**Motorised pan-tilt stand for a small camera**

**Who and why**
- Hobbyists and teachers use the Raspberry Pi AI Camera to watch a room or follow a subject.
- They need a small desk stand that aims it under computer control.
- Volume: 50 a year.

**Aiming**
- Pan: at least 80° each way.
- Tilt: at least from 10° below level to 80° above.
- A half turn of pan in 0.5 s or less.

**Size and mass**
- At most 80 mm high at any tilt, and inside a 75 mm circle while turning, free cables aside.
- Under 60 g without computer and supply, so that it can also ride on a small robot.

**Loads**
- A finger's push of 20 N on the lens, with the stand fixed down.
- 0.15 N m on either axis when it is blocked.

**Must fit**
- Camera board 25 × 24 mm, four 2.2 mm holes on 21 × 12.5 mm, 11.9 mm deep overall.
- Its flat cable: 16 mm wide with 15 ways at the camera, 22 ways at the computer.
- 5 V supply, at most 7 W for the two axes together. The camera is powered by the computer.

**Use and care**
- Indoors, up to 30 °C, with the camera running continuously at about 1 W.
- Stands on a desk, or is fixed down for fast moves.
- Movement must never pull on the camera's connector.
- Focus can be set from the front, and the camera exchanged without breaking anything.
- Assembled with hand tools.

---

**What the brief asks of the structure**

The camera weighs 6 g, and the whole moving head about 15 g. With its weight at most 20 mm from the tilt axis, that is 15 g × 9.81 × 20 mm = 2.9 mN m. Gravity is a small load. The 20 N finger and the cable decide the structure.

**1. Two 9 g hobby servos drive the axes directly**

- Each gives 0.15 N m stalled and about 0.05 N m steadily, against 2.9 mN m for the head.
- At 500°/s a half turn takes 180/500 = 0.36 s, so no further gearing is wanted.
- Two stalled servos draw 2 × 0.7 A × 5 V = 7 W.
- Standard-size servos weigh about 40 g each. Two would exceed 60 g before any structure.

**2. The servos are the column**

The pan servo hangs shaft down. Its horn is fixed in the base, and its case turns. The tilt servo lies on the upturned bottom of the pan servo, glued to it.

- A pan servo standing shaft up would keep its lead still. But it needs a deep box as a base and a separate bracket for the tilt servo, and the turning part would sit some 33 mm up, with nothing near the desk to steady it.
- A yoke round the head would be about 69 mm wide: 33.5 mm of head, 31 mm of servo and a second arm. It just fits the circle, but adds a piece and a pivot that a 15 g head doesn't need.

The glued faces are 22.8 × 12.2 mm, about 245 mm² without the rounded edges and screw recesses, so 20 N shears them at 0.08 MPa. The price is service: a failed servo has to be prised off the other.

The tilt axis crosses the pan axis 43.8 mm above the desk.

**3. The base catches what the pan shaft can't carry**

The level lens is 40.5 mm up, 29.6 mm above the end of the pan servo's collar. A 20 N push gives 592 N mm there. On the nylon spline's 7.4 mm³ that is 80 MPa, too much.

- The turret therefore ends in a drum, 0.6 mm above the base plate and 0.5 mm a side round a fixed 24 mm ring. A push leans the drum on to the plate after 2.4 to 2.8°, and the ring stops sideways movement.
- The shaft is then pulled upward with 20 N × 38.5 mm / 12.9 mm = 60 N at worst, with the head 15° down.
- Four 2 × 6 mm screws, one through each arm of the cross horn, take that pull. One alone is estimated to hold about 190 N, still to be tested. The centre screw carries the same pull on 3.4 mm of thread in the plastic shaft, also to be tested.

**4. The head hangs on one arm**

- The housing's back lies 11.8 mm ahead of the tilt axis. The rounded corner of an uncut ear on the servo would reach 12.2 mm and foul it. Cut, the corner reaches 8.7 mm.
- The push acts 16.3 mm to the side of the arm, so it bends it with 326 N mm. Beside the hub's hole the section modulus is about 18 mm³, which gives 18 MPa even if the glued horn carries nothing.
- At 2.9 mm thick throughout, the arm would see about 31 MPa there, as much as printed layers hold in PLA, and the housing's ABS may hold less. Its inner side is therefore thickened to 4 mm.
- The tilt shaft takes 20 N × 13.75 mm = 275 N mm, or 37 MPa. No ring helps it.

**5. One set of screws clamps camera and cover**

Four 2 × 8 mm screws pass through the cover and the board's own holes into seats in the housing. The cover's rim is 3.6 mm deep in a 3.8 mm rebate, so the pads on the board take the clamping and not the rim. The lens is level with the lower two screws, so a push on it asks about 20/2 = 10 N of each of those. The window leaves the focusing barrel free.

**6. The ribbon is held before it can pull**

- The stiff end runs straight into a notch in the housing's bottom. A bar on the cover presses it on a foam strip squeezed from 2 to 1.3 mm.
- The film then loops round the bar at 2 mm radius, enters the cover's window, passes under a keeper and leaves by a slot.
- A stalled tilt servo can pull about 150 N mm / 13.5 mm = 11 N square to that lever, and more at a slant. The grip is estimated at 17 N, to be tested.
- A plain slot would guide the ribbon but leave that pull to the connector.

**7. Tilt is trimmed from a heel**

A 21-tooth spline sets the horn in 17° steps, so it can be 8.6° out. A heel on the housing touches the pan servo's case about 17° down. The lower limit is stored 2° above that touch, and the upper one 105° further. The servo's half turn leaves 75° to spare for this.

**Making, at 50 a year**

All four pieces are printed. Moulds would not be used enough at this volume. Base and turret are in PLA. Housing and cover are in ABS, printed in a closed, warm printer so that the layers bond: the camera's board is estimated at 52 to 58 °C, and PLA softens near 55 °C, ABS near 100 °C. Screw pilots are drilled to 1.6 mm after printing.

- Base: on its underside, so that ring and horn pocket stand upright.
- Turret: deck down, for a flat servo seat.
- Camera housing: face down, with five walls so that the arm is solid. The layers cross the arm, which is why its stress matters.
- Back cover: on its outer face, solid, so that the bar and keeper are loaded along their beads.

Bought: servos with horns, ear screws and horn screws; eight tapping screws; camera; ribbon; foam strip.

**Cables**

- Both servo leads leave at the front, pass the side away from the arm, drop through a slot in the deck and leave under the tail. A loose loop on the desk gives the pan travel.
- The slot is 8.6 × 4 mm. A 7.9 × 2.6 mm plug passes beside a 1.1 mm lead.
- The ribbon arches freely over the servos.

**Assembly**

1. Centre both servos. Cut the tilt servo's ears; trim and drill the cross horn.
2. Screw the cross horn into the base.
3. Screw the pan servo into the turret, glue the tilt servo on it and feed both plugs through the slot.
4. Push the turret on its horn, facing along the base, and fit the centre screw from below.
5. Stick in the foam, latch the ribbon, seat the camera, thread the ribbon through the cover and drive its four screws.
6. Glue the single-arm horn into the housing.
7. With the servo still centred, push the head on the tilt spline about 37° above level, the middle of its travel, and fit its screw. Trim the tilt limits and set the focus.

To exchange the camera, take out the tilt horn's screw, pull the head off and undo the cover.

**Check against the brief**

| Target | Verdict |
|---|---|
| Pan 80° each way | To be tested: 90° nominal, but 81° on the worse side with the spline 8.6° out, and only if the servo gives its full half turn |
| Tilt −10° to 80° | −15° to 90° set. To be tested: the ribbon limits the top, and its loop passes close to the front ear screw at the bottom |
| Half turn in 0.5 s | 0.36 s at unloaded speed; to be tested with the cables on |
| 80 mm high | Met: 70.8 mm, at about 58° up |
| 75 mm circle | Met: about 65 mm |
| Under 60 g | Met: 45 g, estimated |
| 20 N on the lens | To be tested: tilt shaft 37 MPa, arm up to 18 MPa across its ABS layers, which may bond less well than PLA's, and the pan shaft has to lean up to 2.8° before the drum lands. Its stress at that lean has to be worked out, and the drum's gap cut if it is too high. The lens is 3.65 mm beside the pan axis, so the push also asks 73 N mm of that servo, above its steady 50 but below its stall |
| 0.15 N m, blocked | To be tested: at most 150/(4 × 6.6) = 5.7 N on each base screw; the tilt horn's printed pocket and the glue between the servos are unproven |
| 5 V, 7 W | Not shown: 7 W with both stalled is right on the limit, with nothing left for the servos' spread. Their stall current has to be measured, or the 2 A supply limited to 7/5 = 1.4 A |
| Camera and cable fit | Met: 0.3 mm a side round the board, and beside the ribbon in its slots |
| No pull on the connector | Not met if the ribbon catches: 17 N grip, estimated, against 11 N, or more when the ribbon pulls at a slant. With the head level or lower, a tight ribbon lies on the tilt servo's case, less than 150/17 = 8.8 mm from the tilt axis. There the pull of a stalled servo beats the grip, so the ribbon needs a firmer clamp |
| 30 °C room | Open for the camera: it is rated to 50 °C, and the board reaches 52 to 58 °C, estimated. Its maker must say if the board may run so hot; if not, the cover needs larger vents. Met for the ABS round it, which softens near 100 °C and so leaves 100 − 58 = 42 °C |
| Standing on a desk | Met at rest: the head draws the centre of mass about 15 × 20/45 = 6.7 mm off the pan axis, and the base reaches 16 mm |
| Fixing down | Met: four 2.5 mm holes |
| Focus, camera exchange | Met: the barrel stands 3 mm out of the face, and five screws free the camera |
| Hand tools | Met: cross driver, cutters, and a hand drill with 1.6 and 2.2 mm bits |

design.py (build123d, millimetres) builds the pieces and their assembly, and ends with product, the parts list, where each made piece names the folder of its shop programs. Its other words: bodies: what moves as one, the first standing still; joins: how the copies of a body hold; joints: a tree, each at 0 in the pose drawn; flexible: thin and springy; cables: drawn only; order: each copy with the way it comes from, and how far; show: about six seconds of the product at work; bends: pressed aside as the other moves; yearly: how many are made in a year; spec: the ratings, loads, sizes and flows of such a product; drives: what moves each axis; tools: tool points with their payload.

FILE: design.py
"""Pan-tilt stand for a Raspberry Pi AI Camera: four prints, two 9 g servos glued case to case."""
from math import radians, sin, tan

from build123d import *


# Pose and travel, in degrees
PAN = -52  # from the base's long axis
TILT = 17.5  # above level
PAN_TRAVEL = (-90, 90)  # the servo's own
TILT_TRAVEL = (-15, 90)  # the controller's limits, counted from the housing's heel

# Fits
RUN = 0.5  # a side, where the drum turns round the base's ring
SLIDE = 0.3  # a side, where a print takes a board
PUSH = 0.2  # a side, where a piece is pushed or glued into a print
GLUE = 0.1  # bond line between the servos
LEAD_IN, MOUTH = 0.4, 0.3  # chamfers on spigots and bores, and on thin-walled pockets

# Servo, HXT900 in the standard 9 g micro case. Its origin lies on the output axis, under the ears
SERVO_L, SERVO_W, SERVO_R = 22.8, 12.2, 0.6
SERVO_UP, SERVO_DOWN = 6.8, 15.9  # gear cover above, and bottom below, the ears' underside
SERVO_NOSE = 6.1  # axis to the nearer end
SERVO_MID = SERVO_NOSE - SERVO_L / 2
EAR_SPAN, EAR_T, EAR_PITCH, EAR_HOLE, EAR_SLIT = 32.3, 2.5, 27.8, 2, 1.1
EAR_STUB = 0.3  # left where an ear is cut off
COLLAR_D, COLLAR_H = 11.6, 4
BUSH_D, BUSH_H = 9, 0.4  # raised ring on the collar, round the output
IDLER_D, IDLER_X = 5.6, -6.2  # cover over the middle gear pin
CAP_SEAM, SEAM = -11, 0.2
OUTLET_Z, OUTLET_W, OUTLET_H, OUTLET_DEPTH = -11.9, 4.2, 1.6, 1.2  # for the lead
CASE_SCREW_D, CASE_SCREW_INSET, CASE_SCREW_SUNK, CASE_SCREW_SLOT = 2.2, 1.6, 0.4, (1.4, 0.35, 1.6)
SPLINE_D, SPLINE_ROOT, SPLINE_TEETH, SPLINE_H, SPLINE_PLAY = 4.8, 4.3, 21, 3, 0.01
JOURNAL_L, JOURNAL_PLAY = 3, 0.05
COLLAR_TOP = SERVO_UP + COLLAR_H
SPLINE_TOP = COLLAR_TOP + SPLINE_H
EAR_HOLES = [(SERVO_MID + side * EAR_PITCH / 2, 0) for side in (1, -1)]

# Horns, as supplied with the servo
HUB_D, HUB_GAP, HUB_WEB, HUB_RECESS_D, HUB_RECESS, HUB_HOLE = 7.2, 0.4, 0.6, 4.8, 0.9, 2.3
HORN_T, HORN_REACH, HORN_ROOT_W, HORN_TIP_W = 1.5, 16.8, 6, 4.4
HORN_HOLE, HORN_HOLE_FIRST, HORN_HOLE_PITCH, HORN_HOLES = 1, 4.6, 2, 6
CROSS_REACH, CROSS_W, CROSS_SHORT = 9.8, 4.2, 8.4  # the long arms are trimmed
CROSS_SCREW_R = HORN_HOLE_FIRST + HORN_HOLE_PITCH  # each arm's second hole is drilled out for a screw
HORN_SEAT = SPLINE_TOP + HUB_WEB  # under the centre screw's head
HORN_FACE = HORN_SEAT + HUB_RECESS
HORN_SCREW_D, HORN_SCREW_L, HORN_SCREW_PITCH, HORN_SCREW_HEAD_D, HORN_TAP = 2, 4, 0.4, 3.4, 4

# Ear screw, as supplied with the servo
SCREW_D, SCREW_L, SCREW_PITCH, SCREW_PILOT = 2, 8, 0.8, 1.6
SCREW_FLANGE_D, SCREW_FLANGE_T, SCREW_HEAD_D, SCREW_HEAD_H, SCREW_HEAD_R = 4.6, 0.4, 3.5, 1.7, 0.9
RECESS_SPAN, RECESS_DEPTH, RECESS_SLOT = 2.2, 1.1, 0.5  # recess for a number 0 cross driver

# Pan-head tapping screws for the cross horn and the back cover, of the ear screws' diameter and in the same pilots
BASE_SCREW_L, COVER_SCREW_L = 6, 8
PAN_HEAD_D, PAN_HEAD_H, PAN_HEAD_R, POINT_L = 3.8, 1.66, 0.7, 1.6
TIP_ROOM = 0.6  # under a screw's tip in a blind pilot

# Base. It stands by itself; for fast moves it is taped or screwed down by its four holes
BASE_L, BASE_W, BASE_T, BASE_R, BASE_EDGE_R = 50, 32, 4, 6, 3.6
FIX_PITCH, FIX_HOLE, FIX_RECESS_D, FIX_RECESS = (38, 24), 2.5, 4.2, 1.6
RING_WALL, RIB_T = 1.2, 1.2
ACCESS_D = 5  # for the pan horn's centre screw
CROSS_HOLE = 2.2  # in the horn
CROSS_SCREWS = [(CROSS_SCREW_R * x, CROSS_SCREW_R * y) for x, y in ((1, 0), (0, 1), (-1, 0), (0, -1))]
BASE_PILOT_DEPTH = BASE_SCREW_L - HORN_T + TIP_ROOM

# Turret. x runs forward from the pan axis
DRUM_D, DRUM_GAP, DRUM_WALL = 29, 0.6, 2
DECK_Z, DECK_T = 19.2, 4.8
TAIL_L, TAIL_R = 23.5, 8.5
WINDOW_PLAY = 0.25
DRUM_ROOF = 7  # thick enough for the front ear screw
BOSS_D, BOSS_DEPTH = 6, 6.4  # the same for the rear one
PASSAGE_EASE = 0.6  # the edge that the leads are drawn over
PASSAGE_L, PASSAGE_W, PASSAGE_AT, PASSAGE_RUN_OUT = 8.6, 4, (-15, 9.6), 3  # passes a servo plug beside a lead
DRUM_BORE = DRUM_D - 2 * DRUM_WALL
RING_D = DRUM_BORE - 2 * RUN
EAR_Z = DECK_Z + EAR_T
HORN_FLOOR = EAR_Z - HORN_FACE
TILT_Z = EAR_Z + SERVO_DOWN + GLUE + SERVO_W / 2
TILT_SERVO_Y = SERVO_UP - SERVO_W / 2  # its gear cover is flush with the pan servo's side

# Head. x runs forward from the tilt axis, y along it
HOUSING_W, HOUSING_H, HOUSING_CORNER = 33.5, 32, 2
BACK_X, FACE_X = 11.8, 22.8
BEVEL_W, BEVEL_DEPTH = 1.6, 3.8
WALL, SIDE_WALL, FRONT_WALL = 1.7, 2.8, 1.6
WINDOW_W, WINDOW_H, WINDOW_R, WINDOW_Z = 14, 14.4, 0.3, -2.5
ARM_W, ARM_T, ARM_PROUD, ARM_BEVEL = 15.4, 2.9, 1.5, (1.7, 1.3)  # the bevel leaves a ledge of only 0.2, which prints without support
ARM_CORE_W, ARM_CORE_T = 14, 4
HEEL_W, HEEL_H, HEEL_T = 4, 1.4, 0.6  # lands on the pan servo's case 17 degrees down, while lead and ribbon are still clear
ARM_Y = TILT_SERVO_Y - HORN_FACE  # outer face, flush with the horn
HOUSING_Y = ARM_Y + ARM_PROUD + HOUSING_W / 2

# Raspberry Pi AI Camera: board 25 x 24, holes of 2.2 on 21 x 12.5, 11.9 deep, 15-way connector at 1 mm.
# Its origin lies on the lens axis, in the board's front face
BOARD_W, BOARD_H, BOARD_T, BOARD_R, BOARD_RISE = 25, 24, 1.1, 2, 2.5
BOARD_HOLE, BOARD_HOLE_PITCH = 2.2, (21, 12.5)
HOLDER_W, HOLDER_H, HOLDER_DEPTH, HOLDER_RISE = 13.2, 13.4, 4.8, 1
RING_OD, RING_ID, RING_TOP = 10.8, 9.6, 6.3
BARREL = [(8.8, 5.9, 0.1), (7.2, 7, 0.5), (5.1, 8.1, 0.15)]  # diameter, top and bevel of each step
HOOD_D, GLASS_D, GLASS_Z, GLASS_T, GLASS_CROWN = 4, 2.8, 7.4, 1, 0.3
CARRIER_W, CARRIER_H, CARRIER_T = 15, 17, 1.2  # the sensor's own board, under the holder
MARK_D, MARK_INSET, MARK_DEPTH = 1.8, 1.4, 0.15
VENT_STEP, VENT_AT, VENT_D, VENT_MARK_AT, VENT_MARK_D = (2.8, 2.2), (1.5, -1.3), 0.8, (0.9, -2.9), 1.1  # from the holder's corner
KEY_NOTCH = (1.2, 3, 0.8)
CHIPS = [((-2.5, 7), 7, 7, 0.9), ((4.5, 7), 4, 5, 0.8)]  # controller and flash: place and size
SOCKET_W, SOCKET_L, SOCKET_H, SOCKET_DEPTH, SOCKET_SLOT_W, CLIP_W, CLIP_L = 19.6, 5.4, 2.7, 4, 16.1, 21, 1.2
BOARD_X, LENS_Z = 17.7, -3.3
BOARD_HOLES = [(side * BOARD_HOLE_PITCH[0] / 2, row * BOARD_HOLE_PITCH[1]) for side in (1, -1) for row in (0, 1)]
BOARD_FOOT = BOARD_RISE - BOARD_H / 2
SEAT_PAD = 4.6
POCKET_FOOT = LENS_Z + BOARD_FOOT - SLIDE

# Camera ribbon: 15 ways at 1 mm, narrowing to 22 ways at 0.5 mm. Both ends are stiffened
RIBBON_W, RIBBON_END_W, RIBBON_T, RIBBON_END_L, RIBBON_END_T = 16, 11.5, 0.2, 6, 0.3
FOLD_R, FOLD_DROP = 2, 0.2  # the loop that hangs under the housing is ten thicknesses in radius, and starts beyond the stiff end
DIVE_ANGLE, EXIT_ANGLE, EXIT_L, WEAVE_R = 20, 28, 4, 3  # in at the cover's window and out at its slot
RIBBON_Z = -BOARD_T - 1  # the film's middle, in the camera's connector
STIFF_Z = RIBBON_Z - (RIBBON_END_T - RIBBON_T) / 2  # the backing lies on the side away from the board
STIFF_FOOT = BOARD_FOOT + SOCKET_DEPTH - RIBBON_END_L
# Its arch over the servos, in the turret's frame: middle, width, twist
RIBBON_ARCH = [((5.4, 3.6, 57.3), RIBBON_W, 0), ((2.2, 3.6, 60), RIBBON_W, 2), ((-3.7, 3.5, 63.2), 15.5, 8), ((-11.5, 3, 64.8), 13, 22),
               ((-17, 2.6, 63.9), 12, 34), ((-22, 2.2, 61.9), RIBBON_END_W, 44)]
RIBBON_WAYS, RIBBON_SLACK = 22, 30  # the slack lies on the desk

# Back cover. Four screws draw it, through the camera's own holes, on to the housing's seats
COVER_T, REBATE_DEPTH, REBATE_CORNER, RAIL_W = 1.4, 3.8, 0.6, 2
PAD_D, PAD_BOSS_D, COVER_HOLE, COVER_RECESS_D, COVER_RECESS = 4.2, 6.2, 2.4, 4.2, 1.6
SLOT_W, SLOT_H, KEEPER_H = RIBBON_W + 2 * SLIDE, 4.6, 3.2
GRILLE_SLOT, GRILLE_PITCH, GRILLE_SLOTS, GRILLE_Z = (1.6, 4.4), 2.8, 5, 10.2
SIDE_VENT, SIDE_VENT_Z = (2, 5), (-9.1, 3)
REBATE_W, REBATE_H = HOUSING_W - 2 * SIDE_WALL, HOUSING_H - 2 * WALL
KEEPER_FOOT = LENS_Z + COVER_RECESS_D / 2
SLOT_FOOT = KEEPER_FOOT + KEEPER_H
SEAT_PILOT_DEPTH = BACK_X + COVER_RECESS + COVER_SCREW_L + TIP_ROOM - BOARD_X

STRIP_W, STRIP_T, STRIP_SQUEEZE, STRIP_LIP = 2, 2, 0.7, 1
GRIP_X = BOARD_X + RIBBON_Z + RIBBON_T / 2  # the ribbon's contact side
STRIP_FLOOR = GRIP_X + STRIP_T - STRIP_SQUEEZE
BAR_H = GRIP_X - RIBBON_END_T - BACK_X
BAR_FLAT = 1.4  # its nose stays 0.6 inside the loop, which so can give at the front ear screw

# Servo leads, with three-way plugs at 2.54 mm
WIRE_D, WIRE_BEND, LEAD_GAP = 1.1, 3.6, 1.4
LEAD_SIDE = (-5, 31.5)  # where both leads pass the pan servo's far side
LEAD_TAIL = [(-22, 7.5, 10), (-30, -3, 9)]  # out from under the tail
LEAD_LOOP_AT, LEAD_LOOP_R = (-55, 4), (16, 7)  # slack on the desk for the whole pan
PLUG_L, PLUG_W, PLUG_T, PLUG_PITCH, PLUG_KEY = 14, 7.9, 2.6, 2.54, 0.6
PLUG_PIN, PLUG_PIN_DEPTH, PLUG_ENTRY, PLUG_ENTRY_DEPTH, PLUG_LATCH = 0.9, 6, 1.5, 2, (3, 1.3, 0.6)

UP = (Align.CENTER, Align.CENTER, Align.MIN)
DOWN = (Align.CENTER, Align.CENTER, Align.MAX)
STANDING, HANGING = (Align.CENTER, Align.MIN), (Align.CENTER, Align.MAX)


def chamfered_rectangle(width, height, corner):
    with BuildSketch() as outline:
        Rectangle(width, height)
        chamfer(outline.vertices(), corner)
    return outline.sketch


def spline_outline(play=0):
    """The standard 21-tooth spline of a micro servo."""
    radii = (SPLINE_D / 2 + play, SPLINE_ROOT / 2 + play)
    with BuildSketch() as outline:
        Polygon(*[Vector(radii[k % 2], 0).rotate(Axis.Z, k * 180 / SPLINE_TEETH) for k in range(2 * SPLINE_TEETH)], align=None)
    return outline.sketch


def arm_horn_outline(grow=0):
    tip = HORN_REACH - HORN_TIP_W / 2
    root_half, tip_half = HORN_ROOT_W / 2 + grow, HORN_TIP_W / 2 + grow
    with BuildSketch() as outline:
        Circle(HUB_D / 2 + grow)
        Polygon((0, -root_half), (tip, -tip_half), (tip, tip_half), (0, root_half), align=None)
        with Locations((tip, 0)):
            Circle(tip_half)
    return outline.sketch


def cross_horn_outline(grow=0):
    with BuildSketch() as outline:
        Circle(HUB_D / 2 + grow)
        Rectangle(2 * (CROSS_REACH + grow), CROSS_W + 2 * grow)
        SlotOverall(2 * (CROSS_SHORT + grow), CROSS_W + 2 * grow, rotation=90)
    return outline.sketch


def bar_section():
    """Seen from the cover's edge: a flat that grips the ribbon's stiff end, and a round nose for its loop, which runs out at 45 degrees to print."""
    radius, foot = BAR_H / 2, POCKET_FOOT - BAR_FLAT
    with BuildSketch() as section:
        with BuildLine():
            flat = Line((POCKET_FOOT, BAR_H), (foot, BAR_H))
            nose = JernArc(flat @ 1, flat % 1, radius, 135)
            Polyline(nose @ 1, (foot - radius * tan(radians(22.5)), 0), (POCKET_FOOT, 0), flat @ 0)
        make_face()
    return section.sketch


def make_base():
    ring_h = HORN_FLOOR + HORN_T - BASE_T
    with BuildPart() as base:
        with BuildSketch():
            RectangleRounded(BASE_L, BASE_W, BASE_R)
        extrude(amount=BASE_T)
        fillet(base.edges().group_by(Axis.Z)[-1], BASE_EDGE_R)
        with Locations((0, 0, BASE_T)), GridLocations(*FIX_PITCH, 2, 2):
            CounterBoreHole(FIX_HOLE / 2, FIX_RECESS_D / 2, FIX_RECESS)
        # Ring that catches the drum at a knock, and ribs round the horn
        with BuildSketch(Plane.XY.offset(BASE_T)):
            Circle(RING_D / 2)
        extrude(amount=ring_h)
        chamfer(base.edges().group_by(Axis.Z)[-1], LEAD_IN)
        with BuildSketch(Plane.XY.offset(BASE_T)):
            Circle(RING_D / 2 - RING_WALL)
            for turn in (0, 90):
                Rectangle(RING_D, CROSS_W + 2 * (PUSH + RIB_T), rotation=turn, mode=Mode.SUBTRACT)
            Circle(HUB_D / 2 + PUSH + RIB_T, mode=Mode.SUBTRACT)
        extrude(amount=ring_h, mode=Mode.SUBTRACT)
        with BuildSketch(Plane.XY.offset(HORN_FLOOR)):
            add(cross_horn_outline(PUSH))
        extrude(amount=HORN_T, mode=Mode.SUBTRACT)
        chamfer(base.faces().sort_by(Axis.Z)[-1].inner_wires().sort_by(SortBy.LENGTH)[-1].edges(), MOUTH)
        # Pilots for the four screws that hold the horn down
        with Locations((0, 0, HORN_FLOOR)), Locations(*CROSS_SCREWS):
            Hole(SCREW_PILOT / 2, BASE_PILOT_DEPTH)
        with Locations(Plane.XY.rotated((180, 0, 0))):
            CounterSinkHole(ACCESS_D / 2, ACCESS_D / 2 + LEAD_IN, counter_sink_angle=90)
    return base.part


def make_turret():
    """The deck's top lies on z = 0."""
    height, half = DECK_Z - BASE_T - DRUM_GAP, SERVO_W / 2 + WINDOW_PLAY
    with BuildPart() as turret:
        with BuildSketch() as deck:
            Rectangle(TAIL_L, DRUM_D, align=(Align.MAX, Align.CENTER))
            fillet(deck.vertices().group_by(Axis.X)[0], TAIL_R)
        extrude(amount=-DECK_T)
        Cylinder(DRUM_D / 2, height, align=DOWN)
        with Locations(EAR_HOLES[1]):
            Cylinder(BOSS_D / 2, BOSS_DEPTH, align=DOWN)
        # Bore over the base's ring
        with Locations((0, 0, -DRUM_ROOF)):
            Cylinder(DRUM_BORE / 2, height, align=DOWN, mode=Mode.SUBTRACT)
        chamfer(turret.edges().group_by(Axis.Z)[0].sort_by(SortBy.LENGTH)[0], LEAD_IN)
        # Window for a 9 g micro servo's gear cover and collar; its gable lets the drum's wall close without support
        with BuildSketch(Plane.YZ.offset(SERVO_MID)):
            Polygon((-half, 0), (-half, -DECK_T), (0, -DECK_T - half), (half, -DECK_T), (half, 0), align=None)
        extrude(amount=SERVO_L / 2 + WINDOW_PLAY, both=True, mode=Mode.SUBTRACT)
        with BuildSketch():
            with Locations((SERVO_MID, 0)):
                Rectangle(SERVO_L + 2 * WINDOW_PLAY, 2 * half)
            Circle(DRUM_BORE / 2, mode=Mode.INTERSECT)
        extrude(amount=-DRUM_ROOF, mode=Mode.SUBTRACT)
        chamfer(turret.faces().sort_by(Axis.Z)[-1].inner_wires()[0].edges(), MOUTH)
        # Wire passage
        with BuildSketch(), Locations(PASSAGE_AT):
            Rectangle(PASSAGE_L, PASSAGE_W)
        extrude(amount=-DECK_T, mode=Mode.SUBTRACT)
        with BuildSketch(Plane.XY.offset(-DECK_T)), Locations(PASSAGE_AT):
            Rectangle(PASSAGE_L, PASSAGE_W)
        extrude(amount=-PASSAGE_RUN_OUT, taper=25, mode=Mode.SUBTRACT)
        chamfer(turret.edges().sort_by_distance((PASSAGE_AT[0] - PASSAGE_L / 2, PASSAGE_AT[1], -DECK_T))[0], PASSAGE_EASE)
        with Locations(*EAR_HOLES):
            Hole(SCREW_PILOT / 2, DRUM_ROOF)
    return turret.part


def make_camera_housing():
    """The origin lies on the tilt axis."""
    def across(x):
        return Plane.YZ.offset(x).shift_origin((x, HOUSING_Y, 0))

    bevel_x = FACE_X - BEVEL_DEPTH
    face_corner = HOUSING_CORNER - BEVEL_W * (1 - tan(radians(22.5)))
    arm_face = Plane.XZ.offset(-ARM_Y)
    with BuildPart() as housing:
        with BuildSketch(across(BACK_X)):
            add(chamfered_rectangle(HOUSING_W, HOUSING_H, HOUSING_CORNER))
        extrude(amount=bevel_x - BACK_X)
        with BuildSketch(across(bevel_x)):
            add(chamfered_rectangle(HOUSING_W, HOUSING_H, HOUSING_CORNER))
        with BuildSketch(across(FACE_X)):
            add(chamfered_rectangle(HOUSING_W - 2 * BEVEL_W, HOUSING_H - 2 * BEVEL_W, face_corner))
        loft(ruled=True)
        # Arm, with its front end bevelled
        with BuildSketch(arm_face):
            Circle(ARM_W / 2)
            Rectangle(bevel_x, ARM_W, align=(Align.MIN, Align.CENTER))
        extrude(amount=-ARM_T)
        with BuildSketch(arm_face):
            Circle(ARM_CORE_W / 2)
            Rectangle(BACK_X, ARM_CORE_W, align=(Align.MIN, Align.CENTER))
        extrude(amount=-ARM_CORE_T)
        with BuildSketch():
            Polygon((bevel_x - ARM_BEVEL[0], ARM_Y), (bevel_x, ARM_Y), (bevel_x, ARM_Y + ARM_BEVEL[1]), align=None)
        extrude(amount=ARM_W / 2, both=True, mode=Mode.SUBTRACT)
        # Pocket for the single-arm horn, and the way through for its hub
        with BuildSketch(arm_face):
            add(arm_horn_outline(PUSH))
        extrude(amount=-HORN_T, mode=Mode.SUBTRACT)
        with Locations(arm_face):
            Hole(HUB_D / 2 + PUSH, ARM_CORE_T)
        # Rebate for the cover
        with BuildSketch(across(BACK_X)):
            add(chamfered_rectangle(REBATE_W, REBATE_H, REBATE_CORNER))
        extrude(amount=REBATE_DEPTH, mode=Mode.SUBTRACT)
        with BuildSketch(across(BACK_X)):
            add(chamfered_rectangle(REBATE_W + 2 * MOUTH, REBATE_H + 2 * MOUTH, REBATE_CORNER))
        with BuildSketch(across(BACK_X + MOUTH)):
            add(chamfered_rectangle(REBATE_W, REBATE_H, REBATE_CORNER))
        loft(ruled=True, mode=Mode.SUBTRACT)
        # Pocket for the camera's 25 x 24 board
        with BuildSketch(across(BACK_X)), Locations((0, LENS_Z + BOARD_RISE)):
            Rectangle(BOARD_W + 2 * SLIDE, BOARD_H + 2 * SLIDE)
        extrude(amount=FACE_X - FRONT_WALL - BACK_X, mode=Mode.SUBTRACT)
        with BuildSketch(across(BACK_X + REBATE_DEPTH)), Locations((0, LENS_Z + BOARD_RISE)):
            Rectangle(BOARD_W + 2 * (SLIDE + MOUTH), BOARD_H + 2 * (SLIDE + MOUTH))
        extrude(amount=MOUTH, taper=45, mode=Mode.SUBTRACT)
        # Seats and pilots on the camera's 21 x 12.5 holes
        with BuildSketch(across(BOARD_X)), Locations((0, LENS_Z)), Locations(*BOARD_HOLES):
            Rectangle(SEAT_PAD, SEAT_PAD)
        extrude(amount=FACE_X - FRONT_WALL - BOARD_X)
        with BuildSketch(across(BOARD_X)), Locations((0, LENS_Z)), Locations(*BOARD_HOLES):
            Circle(SCREW_PILOT / 2)
        extrude(amount=SEAT_PILOT_DEPTH, mode=Mode.SUBTRACT)
        with BuildSketch(across(FACE_X)), Locations((0, WINDOW_Z)):
            RectangleRounded(WINDOW_W, WINDOW_H, WINDOW_R)
        extrude(amount=-FRONT_WALL, mode=Mode.SUBTRACT)
        # Notch in the bottom wall, by which the ribbon's stiff end runs straight out, and the foam strip's seat in it
        with BuildSketch(across(BACK_X)):
            Rectangle(SLOT_W, HOUSING_H / 2, align=HANGING)
        extrude(amount=STRIP_FLOOR - STRIP_LIP - BACK_X, mode=Mode.SUBTRACT)
        with BuildSketch(across(BACK_X)), Locations((0, POCKET_FOOT)):
            Rectangle(SLOT_W, STRIP_W, align=HANGING)
        extrude(amount=STRIP_FLOOR - BACK_X, mode=Mode.SUBTRACT)
        # Heel beside the notch
        with BuildSketch(across(BACK_X)), Locations((-SLOT_W / 2, -HOUSING_H / 2)):
            Rectangle(HEEL_W, HEEL_H, align=(Align.MAX, Align.MIN))
        extrude(amount=-HEEL_T)
    return housing.part


def make_back_cover():
    """The outer face lies on z = 0."""
    width, height = REBATE_W - 2 * PUSH, REBATE_H - 2 * PUSH
    inner_w = width - 2 * RAIL_W
    screws = [(x, y + LENS_Z) for x, y in BOARD_HOLES]
    with BuildPart() as cover:
        # Plate, with a rim that carries the bar
        with BuildSketch():
            add(chamfered_rectangle(width, height, REBATE_CORNER))
        extrude(amount=BAR_H)
        chamfer(cover.edges().group_by(Axis.Z)[-1], MOUTH)
        with BuildSketch(Plane.XY.offset(COVER_T)), Locations((0, POCKET_FOOT)):
            Rectangle(inner_w, height, align=STANDING)
        extrude(amount=BAR_H, mode=Mode.SUBTRACT)
        with BuildSketch(Plane.YZ):
            add(bar_section())
        extrude(amount=RIBBON_W / 2, both=True)
        # Bosses and pads that hold the camera's board on its seats, with the screws' heads sunk in them
        with Locations(*screws):
            Cylinder(PAD_BOSS_D / 2, BAR_H, align=UP)
            Cylinder(PAD_D / 2, BOARD_X - BOARD_T - BACK_X, align=UP)
            Cylinder(COVER_RECESS_D / 2, COVER_RECESS, align=UP, mode=Mode.SUBTRACT)
            Hole(COVER_HOLE / 2)
        # The ribbon's way: in at a window, which also leaves room for the pan servo's lead, under the keeper, and out at a slot
        with BuildSketch(Plane.XY.offset(COVER_T)), Locations((0, POCKET_FOOT)):
            Rectangle(SLOT_W, SLOT_FOOT - POCKET_FOOT, align=STANDING)
        extrude(amount=BAR_H, mode=Mode.SUBTRACT)
        with BuildSketch():
            with Locations((0, POCKET_FOOT)):
                Rectangle(SLOT_W, KEEPER_FOOT - POCKET_FOOT, align=STANDING)
            with Locations((0, SLOT_FOOT)):
                Rectangle(SLOT_W, SLOT_H, align=STANDING)
        extrude(amount=COVER_T, mode=Mode.SUBTRACT)
        # The lower screws' recesses open into the window, so that no thin wall stands between
        with BuildSketch(), Locations((0, LENS_Z)):
            Rectangle(BOARD_HOLE_PITCH[0], COVER_RECESS_D)
        extrude(amount=COVER_RECESS, mode=Mode.SUBTRACT)
        # The edges that the ribbon is drawn over are eased
        crosswise = cover.edges().filter_by(Axis.X)
        slot_edges = crosswise.filter_by_position(Axis.Y, SLOT_FOOT - MOUTH, SLOT_FOOT + SLOT_H + MOUTH)
        chamfer([*slot_edges, crosswise.sort_by_distance((0, POCKET_FOOT, 0))[0]], MOUTH)
        # Vents for the camera's heat: air comes in at the sides and leaves by the slot and the grille
        with BuildSketch():
            with Locations((0, GRILLE_Z)), GridLocations(GRILLE_PITCH, 0, GRILLE_SLOTS, 1):
                Rectangle(*GRILLE_SLOT)
            with Locations(*[(0, z) for z in SIDE_VENT_Z]), GridLocations(inner_w - SIDE_VENT[0], 0, 2, 1):
                Rectangle(*SIDE_VENT)
        extrude(amount=COVER_T, mode=Mode.SUBTRACT)
    return cover.part


def make_ribbon_strip():
    # Its sticky side lies on z = 0; it has its free thickness
    with BuildPart() as strip:
        Box(RIBBON_W, STRIP_W, STRIP_T, align=(Align.CENTER, Align.MAX, Align.MAX))
    return strip.part


def servo_case(ears):
    with BuildPart() as case:
        with BuildSketch(Plane.XY.offset(-SERVO_DOWN)), Locations((SERVO_MID, 0)):
            RectangleRounded(SERVO_L, SERVO_W, SERVO_R)
        extrude(amount=SERVO_DOWN + SERVO_UP)
        fillet(case.edges().group_by(Axis.Z)[0] + case.edges().group_by(Axis.Z)[-1], SERVO_R / 3)
        # Seams between gear cover, middle case and bottom cap
        for z in (0, CAP_SEAM):
            with BuildSketch(Plane.XY.offset(z)), Locations((SERVO_MID, 0)):
                Rectangle(SERVO_L + 1, SERVO_W + 1)
                RectangleRounded(SERVO_L - 2 * SEAM, SERVO_W - 2 * SEAM, SERVO_R, mode=Mode.SUBTRACT)
            extrude(amount=-SEAM, mode=Mode.SUBTRACT)
        with BuildSketch():
            with Locations((SERVO_MID, 0)):
                RectangleRounded(EAR_SPAN if ears else SERVO_L + 2 * EAR_STUB, SERVO_W, SERVO_R if ears else EAR_STUB)
            if ears:
                with Locations(*EAR_HOLES):
                    Circle(EAR_HOLE / 2, mode=Mode.SUBTRACT)
                with Locations((SERVO_MID, 0)), GridLocations(EAR_SPAN, 0, 2, 1):
                    Rectangle(EAR_SPAN - EAR_PITCH, EAR_SLIT, mode=Mode.SUBTRACT)
        extrude(amount=EAR_T)
        with BuildSketch(Plane.XY.offset(SERVO_UP)):
            Circle(COLLAR_D / 2)
            with Locations((IDLER_X / 2, 0)):
                SlotCenterToCenter(-IDLER_X, IDLER_D)
        extrude(amount=COLLAR_H - BUSH_H)
        chamfer(case.edges().group_by(Axis.Z)[-1], SERVO_R / 2)
        with Locations((0, 0, COLLAR_TOP)):
            Cylinder(BUSH_D / 2, BUSH_H, align=DOWN)
        with Locations((0, 0, COLLAR_TOP)):
            Hole(SPLINE_D / 2 + JOURNAL_PLAY, JOURNAL_L)
        with Locations((SERVO_NOSE, 0, OUTLET_Z)):
            Box(2 * OUTLET_DEPTH, OUTLET_W, OUTLET_H, mode=Mode.SUBTRACT)
        # Sunk cross heads of the four case screws
        corners = GridLocations(SERVO_L - 2 * CASE_SCREW_INSET, SERVO_W - 2 * CASE_SCREW_INSET, 2, 2).local_locations
        with Locations((SERVO_MID, 0, -SERVO_DOWN)), Locations(*corners):
            Cylinder(CASE_SCREW_D / 2, 2 * CASE_SCREW_SUNK, mode=Mode.SUBTRACT)
            for turn in (0, 90):
                Box(*CASE_SCREW_SLOT, rotation=(0, 0, turn), mode=Mode.SUBTRACT)
    return case.part


def make_pan_servo_case():
    return servo_case(ears=True)


def make_tilt_servo_case():
    # Both ears are cut off, so that the housing swings close round it
    return servo_case(ears=False)


def make_servo_output():
    with BuildPart() as output:
        with Locations((0, 0, COLLAR_TOP)):
            Cylinder(SPLINE_D / 2, JOURNAL_L, align=DOWN)
        with BuildSketch(Plane.XY.offset(COLLAR_TOP)):
            add(spline_outline(-SPLINE_PLAY))
        extrude(amount=SPLINE_H)
        with Locations((0, 0, SPLINE_TOP)):
            Hole(HORN_SCREW_D / 2, HORN_TAP)
    return output.part


def horn(outline, holes, drilled=()):
    """A horn, where it sits on its servo."""
    with BuildPart() as part:
        with BuildSketch(Plane.XY.offset(HORN_FACE)):
            add(outline)
            with Locations(*holes):
                Circle(HORN_HOLE / 2, mode=Mode.SUBTRACT)
            for place in drilled:
                with Locations(place):
                    Circle(CROSS_HOLE / 2, mode=Mode.SUBTRACT)
        extrude(amount=-HORN_T)
        with Locations((0, 0, HORN_FACE)):
            Cylinder(HUB_D / 2, HORN_FACE - COLLAR_TOP - HUB_GAP, align=DOWN)
        chamfer(part.edges().group_by(Axis.Z)[0], LEAD_IN)
        with Locations((0, 0, HORN_FACE)):
            CounterBoreHole(HUB_HOLE / 2, HUB_RECESS_D / 2, HUB_RECESS)
        with BuildSketch(Plane.XY.offset(SPLINE_TOP)):
            add(spline_outline(SPLINE_PLAY))
        extrude(amount=-SPLINE_H, mode=Mode.SUBTRACT)
    return part.part


def make_tilt_horn():
    return horn(arm_horn_outline(), [(HORN_HOLE_FIRST + k * HORN_HOLE_PITCH, 0) for k in range(HORN_HOLES)])


def make_pan_horn():
    places = [HORN_HOLE_FIRST + k * HORN_HOLE_PITCH for k in range(3)]
    return horn(cross_horn_outline(), [(side * p, 0) for side in (1, -1) for p in places] + [(0, side * p) for side in (1, -1) for p in places[:2]], CROSS_SCREWS)


def cross_recess(top):
    with BuildPart(mode=Mode.PRIVATE) as recess:
        for turn in (0, 90):
            with BuildSketch(Plane.XZ.rotated((0, 0, turn))), Locations((0, top)):
                Trapezoid(RECESS_SPAN, RECESS_DEPTH, 55, rotation=180, align=(Align.CENTER, Align.MIN))
            extrude(amount=RECESS_SLOT / 2, both=True)
    return recess.part


def make_ear_screw():
    with BuildPart() as screw:
        with BuildSketch(Plane.XZ) as section:
            Polygon((0, -SCREW_L), (SCREW_D / 10, -SCREW_L), (SCREW_D / 2, SCREW_D - SCREW_L), (SCREW_D / 2, 0), (SCREW_FLANGE_D / 2, 0), (SCREW_FLANGE_D / 2, SCREW_FLANGE_T),
                    (SCREW_HEAD_D / 2, SCREW_FLANGE_T), (SCREW_HEAD_D / 2, SCREW_HEAD_H), (0, SCREW_HEAD_H), align=None)
            fillet(section.vertices().group_by(Axis.Y)[-1].sort_by(Axis.X)[-1], SCREW_HEAD_R)
        revolve(axis=Axis.Z)
        add(cross_recess(SCREW_HEAD_H), mode=Mode.SUBTRACT)
    return screw.part


def make_horn_screw():
    # The servo's short M2 screw, flush in the horn's hub
    with BuildPart() as screw:
        Cylinder(HORN_SCREW_HEAD_D / 2, HUB_RECESS, align=UP)
        fillet(screw.edges().group_by(Axis.Z)[-1], HUB_RECESS / 2)
        Cylinder(HORN_SCREW_D / 2, HORN_SCREW_L, align=DOWN)
        chamfer(screw.edges().group_by(Axis.Z)[0], HORN_SCREW_PITCH / 2)
        add(cross_recess(HUB_RECESS), mode=Mode.SUBTRACT)
    return screw.part


def tapping_screw(length):
    with BuildPart() as screw:
        with BuildSketch(Plane.XZ) as section:
            Polygon((0, -length), (SCREW_D / 10, -length), (SCREW_D / 2, POINT_L - length), (SCREW_D / 2, 0), (PAN_HEAD_D / 2, 0), (PAN_HEAD_D / 2, PAN_HEAD_H), (0, PAN_HEAD_H), align=None)
            fillet(section.vertices().group_by(Axis.Y)[-1].sort_by(Axis.X)[-1], PAN_HEAD_R)
        revolve(axis=Axis.Z)
        add(cross_recess(PAN_HEAD_H), mode=Mode.SUBTRACT)
    return screw.part


def make_base_screw():
    return tapping_screw(BASE_SCREW_L)


def make_cover_screw():
    return tapping_screw(COVER_SCREW_L)


def make_camera_board():
    with BuildPart() as board:
        with BuildSketch():
            with Locations((0, BOARD_RISE)):
                RectangleRounded(BOARD_W, BOARD_H, BOARD_R)
            with Locations(*BOARD_HOLES):
                Circle(BOARD_HOLE / 2, mode=Mode.SUBTRACT)
        extrude(amount=-BOARD_T)
        for place, width, height, thickness in CHIPS:
            with Locations((*place, -BOARD_T)):
                Box(width, height, thickness, align=DOWN)
    return board.part


def make_camera_connector():
    with BuildPart() as socket:
        with Locations((0, BOARD_FOOT + CLIP_L, -BOARD_T)):
            Box(SOCKET_W, SOCKET_L - CLIP_L, SOCKET_H, align=(Align.CENTER, Align.MIN, Align.MAX))
        with Locations((0, BOARD_FOOT, STIFF_Z)):
            Box(SOCKET_SLOT_W, 2 * SOCKET_DEPTH, RIBBON_END_T, mode=Mode.SUBTRACT)
    return socket.part


def make_connector_clip():
    # The slider that locks the ribbon in the connector
    with BuildPart() as clip:
        with Locations((0, BOARD_FOOT, -BOARD_T)):
            Box(CLIP_W, CLIP_L, SOCKET_H, align=(Align.CENTER, Align.MIN, Align.MAX))
        with Locations((0, BOARD_FOOT, STIFF_Z)):
            Box(SOCKET_SLOT_W, 2 * CLIP_L, RIBBON_END_T, mode=Mode.SUBTRACT)
    return clip.part


def make_camera_holder():
    marks = [(x * (HOLDER_W / 2 - MARK_INSET), HOLDER_RISE + y * (HOLDER_H / 2 - MARK_INSET)) for x, y in ((1, 1), (0, 1), (1, -1), (-1, -1))]
    corner = (-HOLDER_W / 2, HOLDER_RISE + HOLDER_H / 2, HOLDER_DEPTH)
    with BuildPart() as holder:
        Box(CARRIER_W, CARRIER_H, CARRIER_T, align=UP)
        with BuildSketch(), Locations((0, HOLDER_RISE)):
            RectangleRounded(HOLDER_W, HOLDER_H, WINDOW_R)
        extrude(amount=HOLDER_DEPTH)
        # Ejector marks, and the vent in its corner step
        with BuildSketch(Plane.XY.offset(HOLDER_DEPTH)), Locations(*marks):
            Circle(MARK_D / 2)
        with BuildSketch(Plane(corner)):
            RectangleRounded(2 * VENT_STEP[0], 2 * VENT_STEP[1], MARK_D / 2)
            with Locations(VENT_MARK_AT):
                Circle(VENT_MARK_D / 2)
        extrude(amount=-MARK_DEPTH, mode=Mode.SUBTRACT)
        with Locations(corner), Locations(VENT_AT):
            Hole(VENT_D / 2, VENT_D)
        Cylinder(RING_OD / 2, RING_TOP, align=UP)
        with Locations((0, 0, RING_TOP)):
            Hole(RING_ID / 2, RING_TOP - HOLDER_DEPTH)
        # Focusing barrel, with four notches for its key
        for diameter, top, bevel in BARREL:
            Cylinder(diameter / 2, top, align=UP)
            chamfer(holder.edges().filter_by(GeomType.CIRCLE).filter_by_position(Axis.Z, top - bevel, top + bevel), bevel)
        with Locations((0, 0, BARREL[0][1])), PolarLocations(BARREL[0][0] / 2, 4):
            Box(*KEY_NOTCH, align=DOWN, mode=Mode.SUBTRACT)
        with Locations((0, 0, BARREL[-1][1])):
            CounterSinkHole(GLASS_D / 2, HOOD_D / 2, BARREL[-1][1] - GLASS_Z + GLASS_T, 90)
    return holder.part


def make_camera_lens():
    with BuildPart() as lens:
        with BuildSketch(Plane.XZ):
            with BuildLine():
                Polyline((0, GLASS_Z + GLASS_CROWN), (0, GLASS_Z - GLASS_T), (GLASS_D / 2, GLASS_Z - GLASS_T), (GLASS_D / 2, GLASS_Z))
                TangentArc((0, GLASS_Z + GLASS_CROWN), (GLASS_D / 2, GLASS_Z), tangent=(1, 0))
            make_face()
        revolve(axis=Axis.Z)
    return lens.part


def ribbon_fold():
    """The ribbon's way on the head, in the camera's y and z: straight out of the connector, round the cover's bar, in at its window, under its keeper and out at its slot."""
    foot = STIFF_FOOT - FOLD_DROP
    inside = BACK_X + COVER_T + RIBBON_T / 2 - BOARD_X
    dive = (inside - RIBBON_Z + 2 * FOLD_R) / sin(radians(DIVE_ANGLE)) - 2 * WEAVE_R * tan(radians(DIVE_ANGLE / 2))
    with BuildLine() as way:
        Line((BOARD_FOOT + SOCKET_DEPTH, RIBBON_Z), (foot, RIBBON_Z))
        loop = JernArc((foot, RIBBON_Z), (-1, 0), FOLD_R, 180)
        behind = Line(loop @ 1, (POCKET_FOOT - LENS_Z, RIBBON_Z - 2 * FOLD_R))
        turn_in = JernArc(behind @ 1, (1, 0), WEAVE_R, DIVE_ANGLE)
        slope = Line(turn_in @ 1, turn_in @ 1 + turn_in % 1 * dive)
        level = JernArc(slope @ 1, slope % 1, WEAVE_R, -DIVE_ANGLE)
        run = Line(level @ 1, (SLOT_FOOT - MOUTH - LENS_Z, inside))
        turn_out = JernArc(run @ 1, (1, 0), WEAVE_R, -EXIT_ANGLE)
        tail = Line(turn_out @ 1, turn_out @ 1 + turn_out % 1 * EXIT_L)
    return way.wire(), tail @ 1, tail % 1


def ribbon_sections():
    """Plane and width of each section from the cover's slot over the arch, in the camera's frame."""
    _, end, along = ribbon_fold()
    lying = CAMERA.inverse() * TURRET
    first = Plane((0, end.X, end.Y), x_dir=(1, 0, 0), z_dir=(0, along.X, along.Y))
    middles = [first.origin] + [(lying * Pos(middle)).position for middle, _, _ in RIBBON_ARCH]
    sections = [(first, RIBBON_W)]
    for k, (_, width, twist) in enumerate(RIBBON_ARCH, 1):
        way = (middles[min(k + 1, len(RIBBON_ARCH))] - middles[k - 1]).normalized()
        across = (first.x_dir - way * way.X).rotate(Axis((0, 0, 0), way), twist)
        sections.append((Plane(middles[k], x_dir=across, z_dir=way), width))
    return sections


def make_ribbon():
    """The ribbon's wide end, from the camera's connector over the arch; beyond that it hangs slack."""
    way, sections = Plane.YZ * ribbon_fold()[0], ribbon_sections()
    with BuildPart() as ribbon:
        with BuildSketch(Plane.XZ.offset(-BOARD_FOOT - SOCKET_DEPTH)), Locations((0, RIBBON_Z)):
            Rectangle(RIBBON_W, RIBBON_T)
        sweep(path=way)
        with Locations((0, STIFF_FOOT, STIFF_Z)):
            Box(RIBBON_W, RIBBON_END_L, RIBBON_END_T, align=(Align.CENTER, Align.MIN, Align.CENTER))
        for plane, width in sections:
            with BuildSketch(plane):
                Rectangle(width, RIBBON_T)
        loft()
    return ribbon.part


def make_ribbon_tab():
    with BuildPart() as tab:
        Box(RIBBON_END_L, RIBBON_END_W, RIBBON_END_T, align=(Align.MAX, Align.CENTER, Align.MIN))
    return tab.part


def make_servo_plug():
    """The wires enter at x = 0."""
    with BuildPart() as plug:
        Box(PLUG_L, PLUG_W, PLUG_T, align=(Align.MAX, Align.CENTER, Align.MIN))
        # Two bevels key it
        chamfer(plug.edges().filter_by(Axis.X).group_by(Axis.Z)[-1], PLUG_KEY)
        with GridLocations(0, PLUG_PITCH, 1, 3):
            with Locations((-PLUG_L, 0, PLUG_T / 2)):
                Box(2 * PLUG_PIN_DEPTH, PLUG_PIN, PLUG_PIN, mode=Mode.SUBTRACT)
            with Locations((0, 0, PLUG_T / 2)):
                Box(2 * PLUG_ENTRY_DEPTH, PLUG_ENTRY, PLUG_ENTRY, mode=Mode.SUBTRACT)
            with Locations((-PLUG_L / 2, 0, PLUG_T)):
                Box(*PLUG_LATCH, mode=Mode.SUBTRACT)
    return plug.part

# Where things stand
TURRET = Rot(0, 0, PAN)
HEAD = TURRET * Pos(0, 0, TILT_Z) * Rot(0, -TILT, 0)
SHAFT_DOWN = Pos(0, 0, EAR_Z) * Rot(180, 0, 0)
SHAFT_ASIDE = Pos(0, TILT_SERVO_Y, 0) * Rot(90, 0, 0)
PAN_SERVO = TURRET * SHAFT_DOWN
TILT_SERVO = TURRET * Pos(0, 0, TILT_Z) * SHAFT_ASIDE
TILT_SHAFT = HEAD * SHAFT_ASIDE
COVER = HEAD * Pos(BACK_X, HOUSING_Y, 0) * Location(Plane.YZ)
CAMERA = HEAD * Pos(BOARD_X, HOUSING_Y, LENS_Z) * Location(Plane.YZ)
ARCH_END = CAMERA * Location(ribbon_sections()[-1][0])
PLUGS = [Pos(LEAD_LOOP_AT) * Pos(PLUG_ENTRY_DEPTH, -r) * Rot(0, 0, 180) for r in LEAD_LOOP_R]
RIBBON_END = Pos(-80, -3, 0) * Rot(0, 0, 90)

if __name__ == "__main__":
    output, horn_screw, ear_screw, plug = make_servo_output(), make_horn_screw(), make_ear_screw(), make_servo_plug()
    base_screw, cover_screw = make_base_screw(), make_cover_screw()
    assembly = Compound(children=[
        Location() * make_base(),  # Base-1
        SHAFT_DOWN * make_pan_horn(),  # Pan horn-1
        *[Pos(x, y, HORN_FLOOR + HORN_T) * base_screw for x, y in CROSS_SCREWS],  # Base screw
        SHAFT_DOWN * output,  # Servo output-1
        SHAFT_DOWN * Pos(0, 0, HORN_SEAT) * horn_screw,  # Horn screw-1
        TURRET * Pos(0, 0, DECK_Z) * make_turret(),  # Turret-1
        PAN_SERVO * make_pan_servo_case(),  # Pan servo case-1
        *[TURRET * Pos(x, y, EAR_Z) * ear_screw for x, y in EAR_HOLES],  # Ear screw
        TILT_SERVO * make_tilt_servo_case(),  # Tilt servo case-1
        TILT_SHAFT * output,  # Servo output-2
        TILT_SHAFT * make_tilt_horn(),  # Tilt horn-1
        TILT_SHAFT * Pos(0, 0, HORN_SEAT) * horn_screw,  # Horn screw-2
        HEAD * make_camera_housing(),  # Camera housing-1
        CAMERA * make_camera_board(),  # Camera board-1
        CAMERA * make_camera_connector(),  # Camera connector-1
        CAMERA * make_camera_holder(),  # Camera holder-1
        CAMERA * make_camera_lens(),  # Camera lens-1
        CAMERA * make_connector_clip(),  # Connector clip-1
        CAMERA * make_ribbon(),  # Ribbon-1
        COVER * Pos(0, POCKET_FOOT, STRIP_FLOOR - BACK_X) * make_ribbon_strip(),  # Ribbon strip-1
        COVER * make_back_cover(),  # Back cover-1
        *[COVER * Pos(x, y + LENS_Z, COVER_RECESS) * Rot(180, 0, 0) * cover_screw for x, y in BOARD_HOLES],  # Cover screw
        *[place * plug for place in PLUGS],  # Servo plug
        RIBBON_END * make_ribbon_tab(),  # Ribbon tab-1
    ])


def point(frame, *p):
    return [round(v, 3) for v in (frame * Pos(*p)).position]


def heading(frame, *d):
    return [round(v, 4) for v in ((frame * Pos(*d)).position - frame.position).normalized()]


def via(body, frame, p, d):
    return [body, point(frame, *p), heading(frame, *d)]


def lead_wire(servo, k):
    """Wire k (-1, 0, 1) of the pan (0) or tilt (1) servo: out of the case, round the far side, down the passage, out under the tail, to its plug."""
    step, lower = k * WIRE_D, servo * 2 * WIRE_D
    outlet = SERVO_NOSE - OUTLET_DEPTH
    front = outlet + WIRE_BEND
    side, drop = PASSAGE_AT[1] + (servo - 0.5) * LEAD_GAP, PASSAGE_AT[0] - step
    if servo == 0:
        y, z = -step, EAR_Z - OUTLET_Z
        radius = side - y - WIRE_BEND
        loop = [((front, y + WIRE_BEND, z + step / 2), (0, 1, k / 3)), ((front - radius, side, z + step), (-1, 0, 0))]
    else:
        y, z = TILT_SERVO_Y - OUTLET_Z, TILT_Z - step
        under = TILT_Z - SERVO_W / 2 - 2 * WIRE_D
        radius = z - under - WIRE_BEND
        loop = [((front, y + step / 2, z - WIRE_BEND), (0, k / 3, -1)), ((front - radius, y + step, under), (-1, 0, 0))]
    (x1, y1, z1), (x2, y2, z2) = LEAD_TAIL
    way = [((outlet, y, z), (1, 0, 0)), *loop,
           ((LEAD_SIDE[0], side, LEAD_SIDE[1] + step), (-1, 0, -0.4)),
           ((drop, side, DECK_Z), (0, 0, -1)), ((drop, side, DECK_Z - DECK_T + WIRE_D), (0, 0, -1)),
           ((x1, y1 + servo * LEAD_GAP, z1 + step - lower / 2), (-1, -0.5, -0.1)), ((x2, y2 - lower, z2 + step - lower), (-0.4, -1, -0.1))]
    return [*(via("turret", TURRET, p, d) for p, d in way),
            *(via("base", Pos(LEAD_LOOP_AT) * Rot(0, 0, turn), (0, LEAD_LOOP_R[servo] + step, PLUG_T / 2), (-1, 0, 0)) for turn in (0, 90)),
            *(via("base", PLUGS[servo], (x, k * PLUG_PITCH, PLUG_T / 2), (-1, 0, 0)) for x in (PLUG_ENTRY_DEPTH, -PLUG_ENTRY_DEPTH))]


def ribbon_way(k):
    """One of the ribbon's ways, from the end of the arch down to the contact tab."""
    across = ((k + 0.5) / RIBBON_WAYS - 0.5) * RIBBON_END_W
    return [via("head", ARCH_END, (across, 0, 0), (0, 0, 1)), *(via("base", RIBBON_END, (x, across, RIBBON_END_T), (-1, 0, 0)) for x in (RIBBON_SLACK, 0))]


SERVO = "hobby servo HXT900, micro 9 g, plastic gears, 4.8 to 6 V, 0.15 N m"
CAMERA_MODULE = "Raspberry Pi AI Camera module, 3.3 V"
RIBBON = "camera ribbon cable, 15 to 22 ways, 200 mm"
RED, BLUE, AMBER = "#e2401f plastic", "#1a1fa8 plastic", "#b5650d plastic"
STALL, SPEED = 0.15, 500  # N m and degrees a second at 4.8 V
HAND_PUSH = 20  # N
CAMERA_COPIES = ["Camera board-1", "Camera connector-1", "Camera holder-1", "Camera lens-1"]
BASE_SCREWS = [f"Base screw-{k + 1}" for k in range(len(CROSS_SCREWS))]
COVER_SCREWS = [f"Cover screw-{k + 1}" for k in range(len(BOARD_HOLES))]
BACKWARD, ARM_SIDE, BELOW = heading(HEAD, -1, 0, 0), heading(HEAD, 0, -1, 0), heading(HEAD, 0, 0, -1)

product = {
    "name": "Pan-tilt stand for the Raspberry Pi AI Camera",
    "yearly": 50,
    "pieces": {
        "Base": {"folder": "base", "material": "PLA", "finish": RED},
        "Turret": {"folder": "turret", "material": "PLA", "finish": RED},
        "Camera housing": {"folder": "camera_housing", "material": "ABS", "finish": RED},  # PLA would soften at the camera's heat
        "Back cover": {"folder": "back_cover", "material": "ABS", "finish": RED},
        "Pan servo case": {"bought": SERVO, "material": "PC", "finish": BLUE, "grams": 8.6},
        "Tilt servo case": {"bought": SERVO, "material": "PC", "finish": BLUE, "grams": 8.4},
        "Servo output": {"bought": SERVO, "material": "PA6", "finish": "white plastic", "grams": 0.4,
                         "threads": [{"male": False, "d": HORN_SCREW_D, "pitch": HORN_SCREW_PITCH, "from": [0, 0, SPLINE_TOP], "to": [0, 0, SPLINE_TOP - HORN_TAP]}]},
        # Horns and screws come in the servos' bags; the cross horn is trimmed and drilled, and the tilt servo's ears are cut off, by hand
        "Pan horn": {"bought": "cross servo horn, 21 teeth, long arms trimmed", "material": "PA6", "finish": "white plastic", "grams": 0.3},
        "Tilt horn": {"bought": "single-arm servo horn, 21 teeth", "material": "PA6", "finish": "white plastic", "grams": 0.25},
        "Horn screw": {"bought": "servo horn screw M2 x 4, flat pan head, cross recess", "material": "steel", "finish": "zinc steel", "grams": 0.15,
                       "threads": [{"male": True, "d": HORN_SCREW_D, "pitch": HORN_SCREW_PITCH, "from": [0, 0, 0], "to": [0, 0, -HORN_SCREW_L]}]},
        "Ear screw": {"bought": "flanged pan-head tapping screw 2 x 8, cross recess", "material": "steel", "finish": "chrome", "grams": 0.3,
                      "threads": [{"male": True, "d": SCREW_D, "pitch": -SCREW_PITCH, "from": [0, 0, 0], "to": [0, 0, -SCREW_L]}]},
        "Base screw": {"bought": f"TAPPING {SCREW_D}x{BASE_SCREW_L}"},
        "Cover screw": {"bought": f"TAPPING {SCREW_D}x{COVER_SCREW_L}"},
        "Camera board": {"bought": CAMERA_MODULE, "material": "FR4", "finish": "#1c6b3a plastic", "grams": 2.6},
        "Camera connector": {"bought": CAMERA_MODULE, "material": "PA6", "finish": "#e6dcc0 plastic", "grams": 0.5},
        # The clip comes on the camera's connector and isn't bought apart
        "Connector clip": {"bought": "locking clip of the camera's 15-way ribbon connector", "material": "PA6", "finish": "black plastic", "grams": 0.1},
        "Camera holder": {"bought": CAMERA_MODULE, "material": "PC", "finish": "black plastic", "grams": 2.8},
        "Camera lens": {"bought": CAMERA_MODULE, "material": "glass", "finish": "clear", "grams": 0.02},
        # One ribbon is bought: its wide end and its contact tab are pieces, the slack between them is among the cables
        "Ribbon": {"bought": RIBBON, "material": "copper on polyimide", "finish": AMBER, "grams": 0.3, "flexible": True},
        "Ribbon tab": {"bought": "ribbon contact tab, 22 ways at 0.5 mm", "material": "copper on polyimide", "finish": "gold", "grams": 0.05},
        "Ribbon strip": {"bought": "self-adhesive firm urethane foam strip 2 x 2, cut to 16", "material": "foam", "finish": "black rubber", "grams": 0.02},
        "Servo plug": {"bought": "servo lead plug, 3 ways at 2.54 mm, 5 V DC 3 A", "material": "PA6", "finish": "black plastic", "grams": 0.4},
    },
    "bodies": {
        "base": ["Base-1", "Pan horn-1", *BASE_SCREWS, "Servo output-1", "Horn screw-1", "Servo plug-1", "Servo plug-2", "Ribbon tab-1"],
        "turret": ["Turret-1", "Pan servo case-1", "Ear screw-1", "Ear screw-2", "Tilt servo case-1"],
        "head": ["Camera housing-1", "Servo output-2", "Tilt horn-1", "Horn screw-2", *CAMERA_COPIES, "Connector clip-1", "Ribbon-1", "Ribbon strip-1", "Back cover-1", *COVER_SCREWS],
    },
    "joins": [
        ["Tilt servo case-1", "Pan servo case-1", "glue"],
        ["Tilt horn-1", "Camera housing-1", "glue"],
        ["Ribbon strip-1", "Camera housing-1", "glue"],
        ["Ribbon-1", "Connector clip-1", "clamp"],
    ],
    # The ranges are the controller's. The spline sets a horn in steps of 17 degrees, so the pan's middle may lie a few degrees off the base's axis
    # The tilt has 75 degrees of servo travel to spare and is trimmed: the head is jogged down until its heel touches, and the lower limit is stored 2 degrees above that
    "joints": [
        {"name": "pan", "type": "hinge", "on": "base", "moves": "turret", "at": [0, 0, EAR_Z - COLLAR_TOP], "axis": [0, 0, 1], "range": [a - PAN for a in PAN_TRAVEL]},
        {"name": "tilt", "type": "hinge", "on": "turret", "moves": "head", "at": point(TILT_SERVO, 0, 0, COLLAR_TOP), "axis": ARM_SIDE, "range": [a - TILT for a in TILT_TRAVEL]},
    ],
    "bends": [["Ribbon-1", "Tilt servo case-1"]],
    # Steady torque is a third of stall. The head's weight asks at most 2.9 N mm, and full speed within 0.03 s another 1.6
    "drives": [
        {"joint": "pan", "by": ["Pan servo case-1", "Servo output-1"], "rated": round(STALL / 3, 2), "peak": STALL, "speed": SPEED, "brake": False},
        {"joint": "tilt", "by": ["Tilt servo case-1", "Servo output-2"], "rated": round(STALL / 3, 2), "peak": STALL, "speed": SPEED, "brake": False},
    ],
    "tools": [{"on": "Camera holder-1", "at": point(CAMERA, 0, 0, BARREL[-1][1]), "payload_kg": 0.006}],
    # Rails, both from outside the stand: 5 V 2 A from the servo supply, whose switch stops both drives; 3.3 V 0.5 A from the computer. Their grounds are shared.
    # Pan servo (motor, driver and potentiometer in its case; 0.7 A stalled): lead to Servo plug-1; brown ground, red 5 V, yellow 50 Hz pulses from the computer.
    # Tilt servo (the same): lead to Servo plug-2.
    # Camera: 3.3 V, I2C and two CSI-2 lanes through the flat ribbon, whose ways lie side by side, to the computer's 22-way socket.
    "cables": [
        *[{"d": WIRE_D, "finish": colour, "through": lead_wire(servo, k)} for servo in (0, 1) for k, colour in ((-1, "#5a3520 plastic"), (0, "red plastic"), (1, "#f2c218 plastic"))],
        *[{"d": round(RIBBON_END_W / RIBBON_WAYS, 2), "finish": AMBER, "through": ribbon_way(k)} for k in range(RIBBON_WAYS)],
    ],
    "order": [
        {"put": ["Base-1"]},
        {"put": ["Pan horn-1"], "from": [0, 0, 1], "travel": 10},
        {"put": BASE_SCREWS, "from": [0, 0, 1], "travel": 10},
        {"group": "turret", "steps": [
            {"put": ["Turret-1"]},
            {"put": ["Pan servo case-1", "Servo output-1"], "from": [0, 0, 1], "travel": 20},
            {"put": ["Ear screw-1", "Ear screw-2"], "from": [0, 0, 1], "travel": 30},
            {"put": ["Tilt servo case-1", "Servo output-2"], "from": [0, 0, 1], "travel": 15}]},
        {"put": ["@turret"], "from": [0, 0, 1], "travel": 15},
        {"put": ["Horn screw-1"], "from": [0, 0, -1], "travel": 15},
        {"group": "camera", "steps": [
            {"put": CAMERA_COPIES},
            {"put": ["Connector clip-1"], "from": BELOW, "travel": 5},
            {"put": ["Ribbon-1"], "from": BELOW, "travel": 45}]},  # it goes in flat with the clip drawn out, and is folded afterwards
        {"group": "head", "steps": [
            {"put": ["Camera housing-1"]},
            {"put": ["Ribbon strip-1"], "from": BACKWARD, "travel": 20},
            {"put": ["@camera"], "from": BACKWARD, "travel": 40},
            {"put": ["Back cover-1"], "from": BACKWARD, "travel": 80},  # the ribbon is fed through its window and slot first
            {"put": COVER_SCREWS, "from": BACKWARD, "travel": 20},
            {"put": ["Tilt horn-1"], "from": ARM_SIDE, "travel": 10}]},
        {"put": ["@head"], "from": ARM_SIDE, "travel": 45},  # with the servo driven to the place that the head's angle has in its travel
        {"put": ["Horn screw-2"], "from": ARM_SIDE, "travel": 10},
        {"put": ["Servo plug-1", "Servo plug-2", "Ribbon tab-1"], "from": [0, 0, 1], "travel": 10},  # the plugs come with the servos and go down the wire passage
    ],
    "show": [
        {"move": {"pan": -30, "tilt": -25}, "seconds": 1},
        {"move": {"pan": 110, "tilt": -10}, "seconds": 2},
        {"move": {"pan": 52, "tilt": 40}, "seconds": 1.2},
        {"move": {"pan": 20, "tilt": -30}, "seconds": 1.2},
        {"move": {"pan": 0, "tilt": 0}, "seconds": 0.8},
    ],
    "spec": {"grams": 45, "volts": 5, "watts": 7,
             "loads": [*({"joint": joint, "newton_metres": STALL} for joint in ("pan", "tilt")),
                       {"on": "Camera holder-1", "newtons": HAND_PUSH, "way": BACKWARD, "at": point(CAMERA, 0, 0, BARREL[-1][1])}]},
}
